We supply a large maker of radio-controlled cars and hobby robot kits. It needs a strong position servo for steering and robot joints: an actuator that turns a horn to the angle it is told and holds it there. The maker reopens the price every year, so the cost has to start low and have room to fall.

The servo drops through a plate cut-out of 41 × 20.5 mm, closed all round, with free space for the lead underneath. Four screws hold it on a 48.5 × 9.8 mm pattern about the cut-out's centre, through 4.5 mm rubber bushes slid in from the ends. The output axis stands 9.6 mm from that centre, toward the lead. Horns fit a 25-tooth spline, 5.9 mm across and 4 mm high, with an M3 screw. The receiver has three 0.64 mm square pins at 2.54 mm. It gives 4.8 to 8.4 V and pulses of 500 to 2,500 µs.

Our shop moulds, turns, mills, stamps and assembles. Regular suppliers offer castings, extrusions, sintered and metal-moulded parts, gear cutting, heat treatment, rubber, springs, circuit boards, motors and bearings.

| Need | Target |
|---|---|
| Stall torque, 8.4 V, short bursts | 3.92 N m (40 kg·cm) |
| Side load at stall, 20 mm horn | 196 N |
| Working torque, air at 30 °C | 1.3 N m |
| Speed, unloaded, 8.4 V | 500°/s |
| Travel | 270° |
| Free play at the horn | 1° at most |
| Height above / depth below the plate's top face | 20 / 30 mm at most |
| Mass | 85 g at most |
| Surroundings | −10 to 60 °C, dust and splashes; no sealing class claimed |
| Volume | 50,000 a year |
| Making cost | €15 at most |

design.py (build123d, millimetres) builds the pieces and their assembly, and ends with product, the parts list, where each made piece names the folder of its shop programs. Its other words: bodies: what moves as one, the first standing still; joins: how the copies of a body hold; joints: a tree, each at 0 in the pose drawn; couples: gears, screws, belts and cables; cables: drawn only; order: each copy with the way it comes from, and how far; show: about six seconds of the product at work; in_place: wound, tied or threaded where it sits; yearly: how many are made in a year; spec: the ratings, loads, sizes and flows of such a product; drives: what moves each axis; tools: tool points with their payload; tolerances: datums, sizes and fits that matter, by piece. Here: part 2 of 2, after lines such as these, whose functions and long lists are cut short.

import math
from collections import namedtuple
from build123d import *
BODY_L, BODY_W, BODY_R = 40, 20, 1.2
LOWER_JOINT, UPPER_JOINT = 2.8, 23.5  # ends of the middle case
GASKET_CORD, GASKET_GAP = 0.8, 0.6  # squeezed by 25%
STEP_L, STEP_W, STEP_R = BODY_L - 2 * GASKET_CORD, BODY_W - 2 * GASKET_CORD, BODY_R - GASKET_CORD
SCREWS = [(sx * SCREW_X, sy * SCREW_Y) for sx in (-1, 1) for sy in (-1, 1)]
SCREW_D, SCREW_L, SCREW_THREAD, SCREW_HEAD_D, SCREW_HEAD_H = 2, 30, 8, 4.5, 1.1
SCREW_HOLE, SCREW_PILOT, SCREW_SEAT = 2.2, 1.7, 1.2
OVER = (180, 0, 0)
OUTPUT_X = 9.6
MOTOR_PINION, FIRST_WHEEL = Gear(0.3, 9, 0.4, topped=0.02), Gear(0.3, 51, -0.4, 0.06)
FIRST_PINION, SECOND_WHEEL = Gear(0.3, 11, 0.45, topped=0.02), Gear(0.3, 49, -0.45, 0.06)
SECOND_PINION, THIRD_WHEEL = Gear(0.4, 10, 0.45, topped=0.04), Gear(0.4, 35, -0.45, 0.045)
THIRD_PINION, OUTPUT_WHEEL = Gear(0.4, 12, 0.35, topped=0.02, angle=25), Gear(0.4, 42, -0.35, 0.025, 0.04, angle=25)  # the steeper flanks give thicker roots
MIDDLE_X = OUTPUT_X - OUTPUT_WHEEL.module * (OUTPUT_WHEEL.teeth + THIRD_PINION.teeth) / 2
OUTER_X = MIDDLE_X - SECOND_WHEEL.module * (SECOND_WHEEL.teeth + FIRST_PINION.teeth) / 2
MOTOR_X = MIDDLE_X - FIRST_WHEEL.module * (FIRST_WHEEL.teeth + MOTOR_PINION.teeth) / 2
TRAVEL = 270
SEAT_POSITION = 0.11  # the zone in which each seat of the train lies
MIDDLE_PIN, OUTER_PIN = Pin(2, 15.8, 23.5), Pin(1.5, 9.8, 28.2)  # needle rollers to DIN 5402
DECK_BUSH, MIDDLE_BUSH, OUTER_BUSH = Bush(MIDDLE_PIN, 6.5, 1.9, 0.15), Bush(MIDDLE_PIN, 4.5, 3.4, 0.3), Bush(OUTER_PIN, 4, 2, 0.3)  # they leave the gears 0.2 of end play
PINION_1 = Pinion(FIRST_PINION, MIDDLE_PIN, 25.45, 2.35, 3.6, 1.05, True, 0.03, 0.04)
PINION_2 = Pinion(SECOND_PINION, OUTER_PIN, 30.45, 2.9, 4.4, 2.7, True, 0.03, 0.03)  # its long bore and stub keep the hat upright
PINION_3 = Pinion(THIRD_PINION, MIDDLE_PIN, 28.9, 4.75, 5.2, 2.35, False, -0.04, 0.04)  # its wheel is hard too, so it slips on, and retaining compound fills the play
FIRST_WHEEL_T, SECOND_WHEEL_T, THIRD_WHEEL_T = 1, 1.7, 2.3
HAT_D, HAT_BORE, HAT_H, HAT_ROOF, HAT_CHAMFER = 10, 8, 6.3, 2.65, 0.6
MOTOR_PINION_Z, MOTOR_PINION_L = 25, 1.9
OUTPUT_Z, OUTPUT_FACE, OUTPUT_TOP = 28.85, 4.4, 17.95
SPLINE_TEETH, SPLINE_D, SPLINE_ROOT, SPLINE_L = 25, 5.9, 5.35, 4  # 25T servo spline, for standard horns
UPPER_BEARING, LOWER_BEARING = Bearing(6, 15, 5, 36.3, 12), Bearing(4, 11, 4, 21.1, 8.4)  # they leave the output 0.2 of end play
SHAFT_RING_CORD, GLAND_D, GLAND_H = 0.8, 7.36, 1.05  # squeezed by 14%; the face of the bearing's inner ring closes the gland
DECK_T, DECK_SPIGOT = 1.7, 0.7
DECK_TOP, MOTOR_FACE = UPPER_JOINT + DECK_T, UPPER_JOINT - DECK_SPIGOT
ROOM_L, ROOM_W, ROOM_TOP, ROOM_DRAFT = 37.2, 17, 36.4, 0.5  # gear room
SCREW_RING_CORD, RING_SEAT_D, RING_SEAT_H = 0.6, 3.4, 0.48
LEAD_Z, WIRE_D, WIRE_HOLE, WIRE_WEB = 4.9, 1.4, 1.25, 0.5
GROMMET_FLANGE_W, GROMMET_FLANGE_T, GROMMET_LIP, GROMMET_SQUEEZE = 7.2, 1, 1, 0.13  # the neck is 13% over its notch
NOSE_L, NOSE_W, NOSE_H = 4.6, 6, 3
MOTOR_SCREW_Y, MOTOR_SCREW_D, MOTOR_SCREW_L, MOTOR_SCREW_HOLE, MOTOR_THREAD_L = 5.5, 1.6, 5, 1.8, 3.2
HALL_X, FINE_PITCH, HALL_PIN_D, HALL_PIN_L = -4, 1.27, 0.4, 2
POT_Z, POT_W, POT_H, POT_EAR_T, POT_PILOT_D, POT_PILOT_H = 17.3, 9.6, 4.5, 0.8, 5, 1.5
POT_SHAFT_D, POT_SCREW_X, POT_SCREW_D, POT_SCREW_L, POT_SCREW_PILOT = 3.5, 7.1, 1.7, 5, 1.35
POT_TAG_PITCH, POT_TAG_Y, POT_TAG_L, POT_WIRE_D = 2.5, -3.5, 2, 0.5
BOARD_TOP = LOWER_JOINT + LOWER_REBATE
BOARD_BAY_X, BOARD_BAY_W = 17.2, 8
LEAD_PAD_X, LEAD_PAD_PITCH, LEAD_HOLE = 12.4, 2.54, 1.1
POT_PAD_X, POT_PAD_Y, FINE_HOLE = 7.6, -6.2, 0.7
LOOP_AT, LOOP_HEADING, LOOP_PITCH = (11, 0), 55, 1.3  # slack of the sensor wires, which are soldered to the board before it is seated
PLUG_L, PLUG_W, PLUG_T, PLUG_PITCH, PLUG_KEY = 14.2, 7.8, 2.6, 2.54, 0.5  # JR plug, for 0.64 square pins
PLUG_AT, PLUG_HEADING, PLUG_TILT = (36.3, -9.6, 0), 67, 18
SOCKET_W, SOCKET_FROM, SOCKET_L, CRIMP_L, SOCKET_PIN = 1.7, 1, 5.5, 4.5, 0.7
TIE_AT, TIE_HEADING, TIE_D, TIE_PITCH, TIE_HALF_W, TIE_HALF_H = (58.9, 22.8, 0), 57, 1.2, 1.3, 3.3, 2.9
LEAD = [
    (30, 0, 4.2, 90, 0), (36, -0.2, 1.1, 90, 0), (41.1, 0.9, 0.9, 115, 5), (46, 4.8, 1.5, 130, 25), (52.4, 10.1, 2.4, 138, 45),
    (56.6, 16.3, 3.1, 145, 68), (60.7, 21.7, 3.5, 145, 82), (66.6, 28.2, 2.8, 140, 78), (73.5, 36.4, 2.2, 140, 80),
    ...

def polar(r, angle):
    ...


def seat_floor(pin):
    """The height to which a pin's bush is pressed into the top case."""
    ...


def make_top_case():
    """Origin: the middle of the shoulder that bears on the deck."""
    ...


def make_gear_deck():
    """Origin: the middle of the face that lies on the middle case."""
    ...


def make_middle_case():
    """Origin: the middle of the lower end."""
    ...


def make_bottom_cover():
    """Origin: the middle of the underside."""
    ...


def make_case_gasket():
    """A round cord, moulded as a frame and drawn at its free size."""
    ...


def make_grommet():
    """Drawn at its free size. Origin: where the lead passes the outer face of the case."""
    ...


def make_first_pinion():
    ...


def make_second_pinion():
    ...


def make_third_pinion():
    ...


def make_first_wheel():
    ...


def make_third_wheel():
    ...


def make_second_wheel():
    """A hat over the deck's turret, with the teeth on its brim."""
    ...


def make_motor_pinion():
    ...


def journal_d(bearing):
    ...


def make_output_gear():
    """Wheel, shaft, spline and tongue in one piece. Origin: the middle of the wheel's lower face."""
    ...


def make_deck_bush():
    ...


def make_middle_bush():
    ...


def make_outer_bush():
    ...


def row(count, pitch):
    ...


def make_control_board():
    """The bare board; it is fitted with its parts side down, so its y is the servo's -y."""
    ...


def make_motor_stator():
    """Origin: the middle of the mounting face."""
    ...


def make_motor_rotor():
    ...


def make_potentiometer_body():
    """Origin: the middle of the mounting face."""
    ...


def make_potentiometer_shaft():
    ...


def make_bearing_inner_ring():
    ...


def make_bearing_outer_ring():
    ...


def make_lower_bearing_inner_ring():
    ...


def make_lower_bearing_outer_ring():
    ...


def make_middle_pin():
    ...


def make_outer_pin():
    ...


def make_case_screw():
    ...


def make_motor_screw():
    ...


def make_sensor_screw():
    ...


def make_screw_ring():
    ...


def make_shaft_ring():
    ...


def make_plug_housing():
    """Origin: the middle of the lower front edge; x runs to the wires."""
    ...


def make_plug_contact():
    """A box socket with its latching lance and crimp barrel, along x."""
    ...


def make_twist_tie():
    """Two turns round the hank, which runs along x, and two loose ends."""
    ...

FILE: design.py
# ================================================================ places
def meshed(turn, driver, driven, bearing):
    """The angle of a gear that meshes with one at the angle turn; bearing points from the driver to it."""
    return bearing + 180 - (180 - driver.teeth * (bearing - turn)) / driven.teeth


TURN_3 = meshed(0, OUTPUT_WHEEL, THIRD_PINION, 180)
TURN_2 = meshed(TURN_3, THIRD_WHEEL, SECOND_PINION, 180)
TURN_1 = meshed(TURN_2, SECOND_WHEEL, FIRST_PINION, 0)
TURN_MOTOR = meshed(TURN_1, FIRST_WHEEL, MOTOR_PINION, 180)
PLUG = Location(PLUG_AT, (0, 0, PLUG_HEADING)) * Rot(0, -PLUG_TILT, 0)


def at(x, z, turn=0):
    return Location((x, 0, z), (0, 0, turn))


def headings(points):
    """The way that a cable takes at each of its points."""
    ways = [((p - a).normalized() + (b - p).normalized()) for a, p, b in zip(points, points[1:], points[2:])]
    return [points[1] - points[0], *ways, points[-1] - points[-2]]


def cable(d, finish, points, ways=None):
    points = [Vector(p) for p in points]
    through = zip(points, ways or headings(points))
    return {"d": d, "finish": finish, "through": [["case", [round(v, 2) for v in p], [round(v, 3) for v in way.normalized()]] for p, way in through]}


def lead_wire(side, finish):
    """One wire of the ribbon, from its pad to its socket: side 1 is the signal, 0 the supply, -1 ground."""
    y = side * WIRE_D
    inside = [(LEAD_PAD_X, side * LEAD_PAD_PITCH, BOARD_TOP + 0.3), (LEAD_PAD_X + 2.4, side * (LEAD_PAD_PITCH + WIRE_D) / 2 * 0.85, LEAD_Z),
              (BOARD_BAY_X, y, LEAD_Z), (BODY_L / 2, y, LEAD_Z), (BODY_L / 2 + NOSE_L, y, LEAD_Z), (BODY_L / 2 + GROMMET_FLANGE_T + NOSE_L + 0.6, y, LEAD_Z)]
    hank = [Vector(x, y0, z) + Vector(*polar(math.cos(math.radians(rise)), bearing), math.sin(math.radians(rise))) * y for x, y0, z, bearing, rise in LEAD]
    socket = [(PLUG * Pos(x, -side * PLUG_PITCH, PLUG_T / 2)).position for x in (PLUG_L + 0.3, PLUG_L - 1.5, SOCKET_FROM + SOCKET_L + CRIMP_L)]
    return cable(WIRE_D, finish, inside + hank + socket)


def sensor_wire(side, finish):
    """From a tag of the potentiometer, out and back through a slack loop, to its pad."""
    tag = Vector(OUTPUT_X + side * POT_TAG_PITCH, POT_TAG_Y, POT_Z - POT_H - POT_TAG_L)
    pad = Vector(POT_PAD_X + side * FINE_PITCH, POT_PAD_Y, BOARD_TOP)
    down, out, r = Vector(0, 0, -1), Vector(*polar(1, LOOP_HEADING)), (tag.Z - pad.Z) / 4
    middle = Vector(*LOOP_AT, (tag.Z + pad.Z) / 2) + Vector(*polar(side * LOOP_PITCH, LOOP_HEADING - 90))
    return cable(POT_WIRE_D, finish, [tag, tag + (out + down) * r, middle - down * r, middle + out * r, middle + down * r, pad + (out - down) * r, pad],
                 [down, out, out, down, -out, -out, down])


if __name__ == "__main__":
    gasket, case_screw, screw_ring = make_case_gasket(), make_case_screw(), make_screw_ring()
    motor_screw, sensor_screw, contact = make_motor_screw(), make_sensor_screw(), make_plug_contact()
    assembly = Compound(children=[
        at(0, DECK_TOP) * make_top_case(),  # Top case-1
        at(0, UPPER_JOINT) * make_gear_deck(),  # Gear deck-1
        at(0, LOWER_JOINT) * make_middle_case(),  # Middle case-1
        at(0, 0) * make_bottom_cover(),  # Bottom cover-1
        *[at(0, z) * gasket for z in (UPPER_JOINT + GASKET_GAP / 2, LOWER_JOINT - GASKET_GAP / 2)],  # Case gasket
        at(BODY_L / 2, LEAD_Z) * make_grommet(),  # Grommet-1
        *[Location((x, y, SCREW_SEAT), OVER) * case_screw for x, y in SCREWS],  # Case screw
        *[Location((x, y, SCREW_SEAT + RING_SEAT_H / 2)) * screw_ring for x, y in SCREWS],  # Screw ring
        at(OUTPUT_X, OUTPUT_Z) * make_output_gear(),  # Output gear-1
        at(OUTPUT_X, UPPER_BEARING.z) * make_bearing_inner_ring(),  # Bearing inner ring-1
        at(OUTPUT_X, UPPER_BEARING.z) * make_bearing_outer_ring(),  # Bearing outer ring-1
        at(OUTPUT_X, LOWER_BEARING.z) * make_lower_bearing_inner_ring(),  # Lower bearing inner ring-1
        at(OUTPUT_X, LOWER_BEARING.z) * make_lower_bearing_outer_ring(),  # Lower bearing outer ring-1
        at(OUTPUT_X, UPPER_BEARING.z + UPPER_BEARING.width + GLAND_H - SHAFT_RING_CORD / 2) * make_shaft_ring(),  # Shaft ring-1
        at(MIDDLE_X, PINION_3.z, TURN_3) * make_third_pinion(),  # Third pinion-1
        at(MIDDLE_X, PINION_3.z + PINION_3.face, TURN_3) * make_third_wheel(),  # Third wheel-1
        at(OUTER_X, PINION_2.z, TURN_2) * make_second_pinion(),  # Second pinion-1
        at(OUTER_X, PINION_2.z + PINION_2.stub_l - HAT_H, TURN_2) * make_second_wheel(),  # Second wheel-1
        at(MIDDLE_X, PINION_1.z, TURN_1) * make_first_pinion(),  # First pinion-1
        at(MIDDLE_X, PINION_1.z + PINION_1.stub_l - FIRST_WHEEL_T, TURN_1) * make_first_wheel(),  # First wheel-1
        at(MOTOR_X, MOTOR_PINION_Z, TURN_MOTOR) * make_motor_pinion(),  # Motor pinion-1
        at(MIDDLE_X, MIDDLE_PIN.z) * make_middle_pin(),  # Middle pin-1
        at(OUTER_X, OUTER_PIN.z) * make_outer_pin(),  # Outer pin-1
        at(MIDDLE_X, MIDDLE_PIN.z) * make_deck_bush(),  # Deck bush-1
        at(MIDDLE_X, seat_floor(MIDDLE_PIN) - MIDDLE_BUSH.length) * make_middle_bush(),  # Middle bush-1
        at(OUTER_X, seat_floor(OUTER_PIN) - OUTER_BUSH.length) * make_outer_bush(),  # Outer bush-1
        at(MOTOR_X, MOTOR_FACE) * make_motor_stator(),  # Motor stator-1
        at(MOTOR_X, MOTOR_FACE) * make_motor_rotor(),  # Motor rotor-1
        *[Location((MOTOR_X, y, DECK_TOP)) * motor_screw for y in (-MOTOR_SCREW_Y, MOTOR_SCREW_Y)],  # Motor screw, thread lock
        at(OUTPUT_X, POT_Z) * make_potentiometer_body(),  # Potentiometer body-1
        at(OUTPUT_X, POT_Z) * make_potentiometer_shaft(),  # Potentiometer shaft-1
        *[Location((OUTPUT_X + x, 0, POT_Z - POT_EAR_T), OVER) * sensor_screw for x in (-POT_SCREW_X, POT_SCREW_X)],  # Sensor screw
        Location((0, 0, BOARD_TOP), OVER) * make_control_board(),  # Control board-1
        PLUG * make_plug_housing(),  # Plug housing-1
        *[PLUG * Pos(SOCKET_FROM, y, PLUG_T / 2) * contact for y in row(3, PLUG_PITCH)],  # Plug contact
        Location(TIE_AT, (0, 0, TIE_HEADING)) * make_twist_tie(),  # Twist tie-1
    ])

MOTOR = "brushless motor 17 x 18, shaft 1.5 with knurled end 1.2, 8.4 V, 3300 KV, 1.06 ohm, 7.9 A and 23 mN m at stall, with Hall sensors and insulating rear cap, open behind the shaft"
POTENTIOMETER = "servo potentiometer 5k linear, 330 degrees, no end stops, forked shaft 3.5"
JR_PLUG = "JR servo plug, 3 crimp sockets at 2.54, 3 A lasting, for 8.4 V DC power and signal"
BEARING_696, BEARING_694 = "ball bearing 696, open, 6 x 15 x 5, rated at least 540 N standing", "ball bearing 694, open, 4 x 11 x 4"
UP, DOWN = [0, 0, 1], [0, 0, -1]


def copies(name, count):
    return [f"{name}-{k + 1}" for k in range(count)]


def hinge(name, x, z):
    return {"name": name, "type": "hinge", "on": "case", "moves": name, "at": [x, 0, z], "axis": UP}


product = {
    "name": "High torque digital servo",
    "yearly": 50000,
    "pieces": {
        "Top case": {"folder": "top_case", "material": "PA6-GF30", "finish": "black plastic"},
        "Gear deck": {"folder": "gear_deck", "material": "PA6-GF30", "finish": "black plastic"},
        "Middle case": {"folder": "middle_case", "material": "aluminium 6063-T6", "finish": "black anodised aluminium"},
        "Bottom cover": {"folder": "bottom_cover", "material": "PA6-GF30", "finish": "black plastic"},
        "Case gasket": {"folder": "case_gasket", "material": "rubber NBR", "finish": "black rubber"},
        "Grommet": {"folder": "grommet", "material": "rubber NBR", "finish": "black rubber"},
        "Output gear": {"folder": "output_gear", "material": "stainless steel 420", "finish": "stainless steel"},
        "Third wheel": {"folder": "third_wheel", "material": "stainless steel 420", "finish": "stainless steel"},
        "Third pinion": {"folder": "third_pinion", "material": "stainless steel 420", "finish": "stainless steel"},
        "Second wheel": {"folder": "second_wheel", "material": "phosphor bronze", "finish": "bronze"},
        "Second pinion": {"folder": "second_pinion", "material": "stainless steel 420", "finish": "stainless steel"},
        "First wheel": {"folder": "first_wheel", "material": "aluminium 7075-T6", "finish": "aluminium"},
        "First pinion": {"folder": "first_pinion", "material": "stainless steel 420", "finish": "stainless steel"},
        "Motor pinion": {"folder": "motor_pinion", "material": "brass C360", "finish": "brass"},
        "Deck bush": {"folder": "deck_bush", "material": "brass C360", "finish": "brass"},
        "Middle bush": {"folder": "middle_bush", "material": "brass C360", "finish": "brass"},
        "Outer bush": {"folder": "outer_bush", "material": "brass C360", "finish": "brass"},
        "Control board": {"folder": "control_board", "material": "FR4", "finish": "green plastic"},
        "Motor stator": {"bought": MOTOR, "material": "steel", "finish": "nickel", "grams": 17,
                         "threads": [{"male": False, "d": MOTOR_SCREW_D, "pitch": 0.35, "from": [0, y, 0], "to": [0, y, -MOTOR_THREAD_L]} for y in (-MOTOR_SCREW_Y, MOTOR_SCREW_Y)]},
        "Motor rotor": {"bought": MOTOR, "material": "steel", "finish": "steel", "grams": 5},
        "Potentiometer body": {"bought": POTENTIOMETER, "material": "PBT-GF30", "finish": "dark grey plastic", "grams": 1.2},
        "Potentiometer shaft": {"bought": POTENTIOMETER, "material": "acetal (POM)", "finish": "black plastic", "grams": 0.2},
        "Bearing inner ring": {"bought": BEARING_696, "material": "bearing steel", "finish": "steel", "grams": 1.1},
        "Bearing outer ring": {"bought": BEARING_696, "material": "bearing steel", "finish": "steel", "grams": 2.7},
        "Lower bearing inner ring": {"bought": BEARING_694, "material": "bearing steel", "finish": "steel", "grams": 0.45},
        "Lower bearing outer ring": {"bought": BEARING_694, "material": "bearing steel", "finish": "steel", "grams": 1.25},
        "Middle pin": {"bought": "needle roller 2 x 15.8, hardened and ground, DIN 5402", "material": "hardened steel, 60 HRC", "finish": "ground steel", "grams": 0.39},
        "Outer pin": {"bought": "needle roller 1.5 x 9.8, hardened and ground, DIN 5402", "material": "hardened steel, 60 HRC", "finish": "ground steel", "grams": 0.13},
        "Case screw": {"bought": "thread-forming screw 2 x 30 for plastics, wide pan head 4.5, cross recess", "material": "steel", "finish": "nickel", "grams": 0.8,
                       "threads": [{"male": True, "d": SCREW_D, "pitch": -0.6, "from": [0, 0, SCREW_THREAD - SCREW_L], "to": [0, 0, -SCREW_L]}]},
        "Motor screw, thread lock": {"bought": "ISO7045 M1.6x5"},
        "Sensor screw": {"bought": "TAPPING 1.7x5"},
        "Screw ring": {"bought": "ORING 2x0.6"},
        "Shaft ring": {"bought": "ORING 6x0.8"},
        "Plug housing": {"bought": JR_PLUG, "material": "PA6", "finish": "black plastic", "grams": 0.25},
        "Plug contact": {"bought": JR_PLUG, "material": "phosphor bronze", "finish": "gold", "grams": 0.07},
        "Twist tie": {"bought": "twist tie, plastic-coated soft wire, 75 long", "material": "PVC", "finish": "black plastic", "grams": 0.2},
    },
    "bodies": {
        "case": [],
        "output": ["Output gear-1", "Bearing inner ring-1", "Lower bearing inner ring-1", "Potentiometer shaft-1"],
        "third gear": ["Third pinion-1", "Third wheel-1"],
        "second gear": ["Second pinion-1", "Second wheel-1"],
        "first gear": ["First pinion-1", "First wheel-1"],
        "rotor": ["Motor rotor-1", "Motor pinion-1"],
    },
    "joins": [
        ["Third wheel-1", "Third pinion-1", "glue"], ["Second wheel-1", "Second pinion-1", "press"], ["First wheel-1", "First pinion-1", "press"],
        ["Motor pinion-1", "Motor rotor-1", "press"],
        ["Deck bush-1", "Gear deck-1", "press"], ["Middle bush-1", "Top case-1", "press"], ["Outer bush-1", "Top case-1", "press"],
        ["Bearing outer ring-1", "Top case-1", "press"], ["Lower bearing outer ring-1", "Gear deck-1", "press"],
        ["Control board-1", "Motor stator-1", "solder"],
        ["Motor stator-1", "Middle case-1", "glue"], ["Control board-1", "Middle case-1", "glue"],  # heat-conducting silicone, in the pocket and on the ledge
    ],
    "joints": [
        {**hinge("output", OUTPUT_X, UPPER_BEARING.z), "range": [-TRAVEL / 2, TRAVEL / 2]},  # set by the controller; there is no hard stop
        hinge("third gear", MIDDLE_X, PINION_3.z), hinge("second gear", OUTER_X, PINION_2.z), hinge("first gear", MIDDLE_X, PINION_1.z), hinge("rotor", MOTOR_X, MOTOR_FACE),
    ],
    "couples": [
        {"follows": "third gear", "drive": "output", "ratio": -OUTPUT_WHEEL.teeth / THIRD_PINION.teeth, "between": ["Third pinion-1", "Output gear-1"]},
        {"follows": "second gear", "drive": "third gear", "ratio": -THIRD_WHEEL.teeth / SECOND_PINION.teeth, "between": ["Second pinion-1", "Third wheel-1"]},
        {"follows": "first gear", "drive": "second gear", "ratio": -SECOND_WHEEL.teeth / FIRST_PINION.teeth, "between": ["First pinion-1", "Second wheel-1"]},
        {"follows": "rotor", "drive": "first gear", "ratio": -FIRST_WHEEL.teeth / MOTOR_PINION.teeth, "between": ["Motor pinion-1", "First wheel-1"]},
    ],
    "drives": [{"joint": "output", "by": ["Motor stator-1", "Motor rotor-1"], "rated": 1.3, "peak": 3.92, "speed": 500, "brake": False}],
    # The rated torque carries 4 kg on a horn of 33 mm (1.3 kg at 100 mm). The horn is the user's, so the point is the end of the spline.
    "tools": [{"on": "Output gear-1", "at": [OUTPUT_X, 0, OUTPUT_Z + OUTPUT_TOP], "payload_kg": 4}],
    # Supply: 4.8 to 8.4 V from the receiver, on the red and brown wires (22 AWG) to J1, and on through shunt R27; cutting it stops the servo.
    # Logic: 3.3 V, 30 mA, from regulator U2, for controller U1, shunt amplifier U3, the Hall sensors and the potentiometer.
    # Command: pulses of 500 to 2500 us on the orange wire, through J1 to U1.
    # Motor: three half bridges, Q1 to Q6, feed its phase pins, soldered into J2; its Hall pins are soldered into J3.
    # Potentiometer: three wires (30 AWG) to J4, read by U1. R28 pulls an open wiper out of range, and the drive then stays off.
    # Guard: U1 limits the current to 6.3 A, and after 1 s to the plug's 3 A. It cuts back at 85 C on thermistor RT1, at the motor's pocket,
    # or at 125 C in the winding, which it works out from that and the current. There is no brake, fan, fuse or stop button.
    # The lead is one ribbon, drawn as its three wires
    "cables": [
        lead_wire(1, "#f9a515 plastic"), lead_wire(0, "#e0301a plastic"), lead_wire(-1, "#4a231c plastic"),
        sensor_wire(1, "red plastic"), sensor_wire(0, "white plastic"), sensor_wire(-1, "black plastic"),
    ],
    "order": [
        {"group": "first gear", "steps": [{"put": ["First pinion-1"]}, {"put": ["First wheel-1"], "from": DOWN, "travel": 5}]},
        {"group": "second gear", "steps": [{"put": ["Second pinion-1"]}, {"put": ["Second wheel-1"], "from": DOWN, "travel": 5}]},
        {"group": "third gear", "steps": [{"put": ["Third pinion-1"]}, {"put": ["Third wheel-1"], "from": UP, "travel": 5}]},
        {"group": "motor", "steps": [{"put": ["Motor stator-1", "Motor rotor-1"]}, {"put": ["Motor pinion-1"], "from": UP, "travel": 6}]},  # the shaft stands on an anvil pin, which spares the motor's bearings
        {"group": "top", "steps": [
            {"put": ["Top case-1"]},
            {"put": ["Middle bush-1", "Outer bush-1"], "from": DOWN, "travel": 18},
            {"put": ["Shaft ring-1"], "from": DOWN, "travel": 18},
            {"put": ["Bearing inner ring-1", "Bearing outer ring-1"], "from": DOWN, "travel": 18}]},
        {"put": ["Gear deck-1"]},
        {"put": ["Deck bush-1", "Outer pin-1"], "from": UP, "travel": 12},
        {"put": ["Lower bearing inner ring-1", "Lower bearing outer ring-1"], "from": UP, "travel": 12},
        {"put": ["Potentiometer body-1", "Potentiometer shaft-1"], "from": DOWN, "travel": 15},  # it comes with its three wires, and set to neutral
        {"put": copies("Sensor screw", 2), "from": DOWN, "travel": 15},
        {"put": ["@first gear"], "from": [0, 1, 0], "travel": 22},
        {"put": ["Middle pin-1"], "from": UP, "travel": 18},
        {"put": ["@motor"], "from": DOWN, "travel": 18},
        {"put": copies("Motor screw, thread lock", 2), "from": UP, "travel": 20},
        {"put": ["Middle case-1"], "from": DOWN, "travel": 25},  # its pocket is coated with the silicone first
        {"put": ["@second gear"], "from": UP, "travel": 14},
        {"put": ["Output gear-1"], "from": UP, "travel": 22},  # its tongue is lined up with the fork, which shows through the bearing
        {"put": ["@third gear"], "from": UP, "travel": 18},  # the train is greased now
        {"put": ["Case gasket-1"], "from": UP, "travel": 24},
        {"put": ["@top"], "from": UP, "travel": 24},
        {"put": ["Control board-1"], "from": DOWN, "travel": 10},  # the potentiometer's wires are soldered to it first, and the motor's pins after
        {"put": ["Grommet-1"], "from": DOWN, "travel": 10},  # it comes threaded on the lead, which is soldered to the board first
        {"put": ["Case gasket-2"], "from": DOWN, "travel": 6},
        {"put": ["Bottom cover-1"], "from": DOWN, "travel": 8},
        {"put": copies("Screw ring", 4), "from": DOWN, "travel": 6},
        {"put": copies("Case screw", 4), "from": DOWN, "travel": 35},
        {"put": ["Plug housing-1", *copies("Plug contact", 3)], "from": UP, "travel": 50},  # it comes crimped to the lead
        {"put": ["Twist tie-1"], "in_place": "tied"},
    ],
    "show": [
        {"move": {"output": TRAVEL / 2}, "seconds": 1.3}, {"move": {"output": -TRAVEL / 2}, "seconds": 2.2},
        {"move": {"output": 60}, "seconds": 1.5}, {"move": {"output": 0}, "seconds": 1},
    ],
    # Every mesh has one gear on the middle pin, so its seat is the datum, and the moulds are corrected until the other seats lie within 0.055 of their place.
    # At the worst, with the pins' play, each mesh then keeps some backlash and a contact ratio over 1.1.
    "tolerances": {
        "Gear deck": {"datums": [[0, STEP_W / 2 - 0.6, DECK_T], [MIDDLE_X, 0, MIDDLE_PIN.z + 1 - UPPER_JOINT], [OUTPUT_X, 0, LOWER_BEARING.z + 2 - UPPER_JOINT]],
                      "features": [{"at": [x, 0, z - UPPER_JOINT], "position": SEAT_POSITION} for x, z in ((OUTPUT_X, LOWER_BEARING.z + 2), (OUTER_X, OUTER_PIN.z + 1), (MOTOR_X, MOTOR_FACE + 0.6))]},
        "Top case": {"datums": [[0, STEP_W / 2 - 0.4, 0], [MIDDLE_X, 0, ROOM_TOP + 1 - DECK_TOP], [OUTPUT_X, 0, ROOM_TOP + 1 - DECK_TOP]],
                     "features": [{"at": [x, 0, ROOM_TOP + 1 - DECK_TOP], "position": SEAT_POSITION} for x in (OUTPUT_X, OUTER_X)]},
        "Output gear": {"features": [{"at": [journal_d(bearing) / 2, 0, bearing.z + 2 - OUTPUT_Z], "size": "h5"} for bearing in (UPPER_BEARING, LOWER_BEARING)]},
        "Motor pinion": {"features": [{"at": [0, 0, MOTOR_PINION_L / 2], "size": "H8"}]},
    },
    "spec": {"grams": 75, "volts": 8.4, "watts": 53,
             "loads": [{"joint": "output", "newton_metres": 3.92},
                       {"on": "Output gear-1", "newtons": 196, "way": [0, 1, 0], "at": [OUTPUT_X, 0, OUTPUT_Z + OUTPUT_TOP - SPLINE_L / 2]}],  # stall, on a 20 mm horn
             "use": "vehicle", "celsius": [-10, 60]},
}
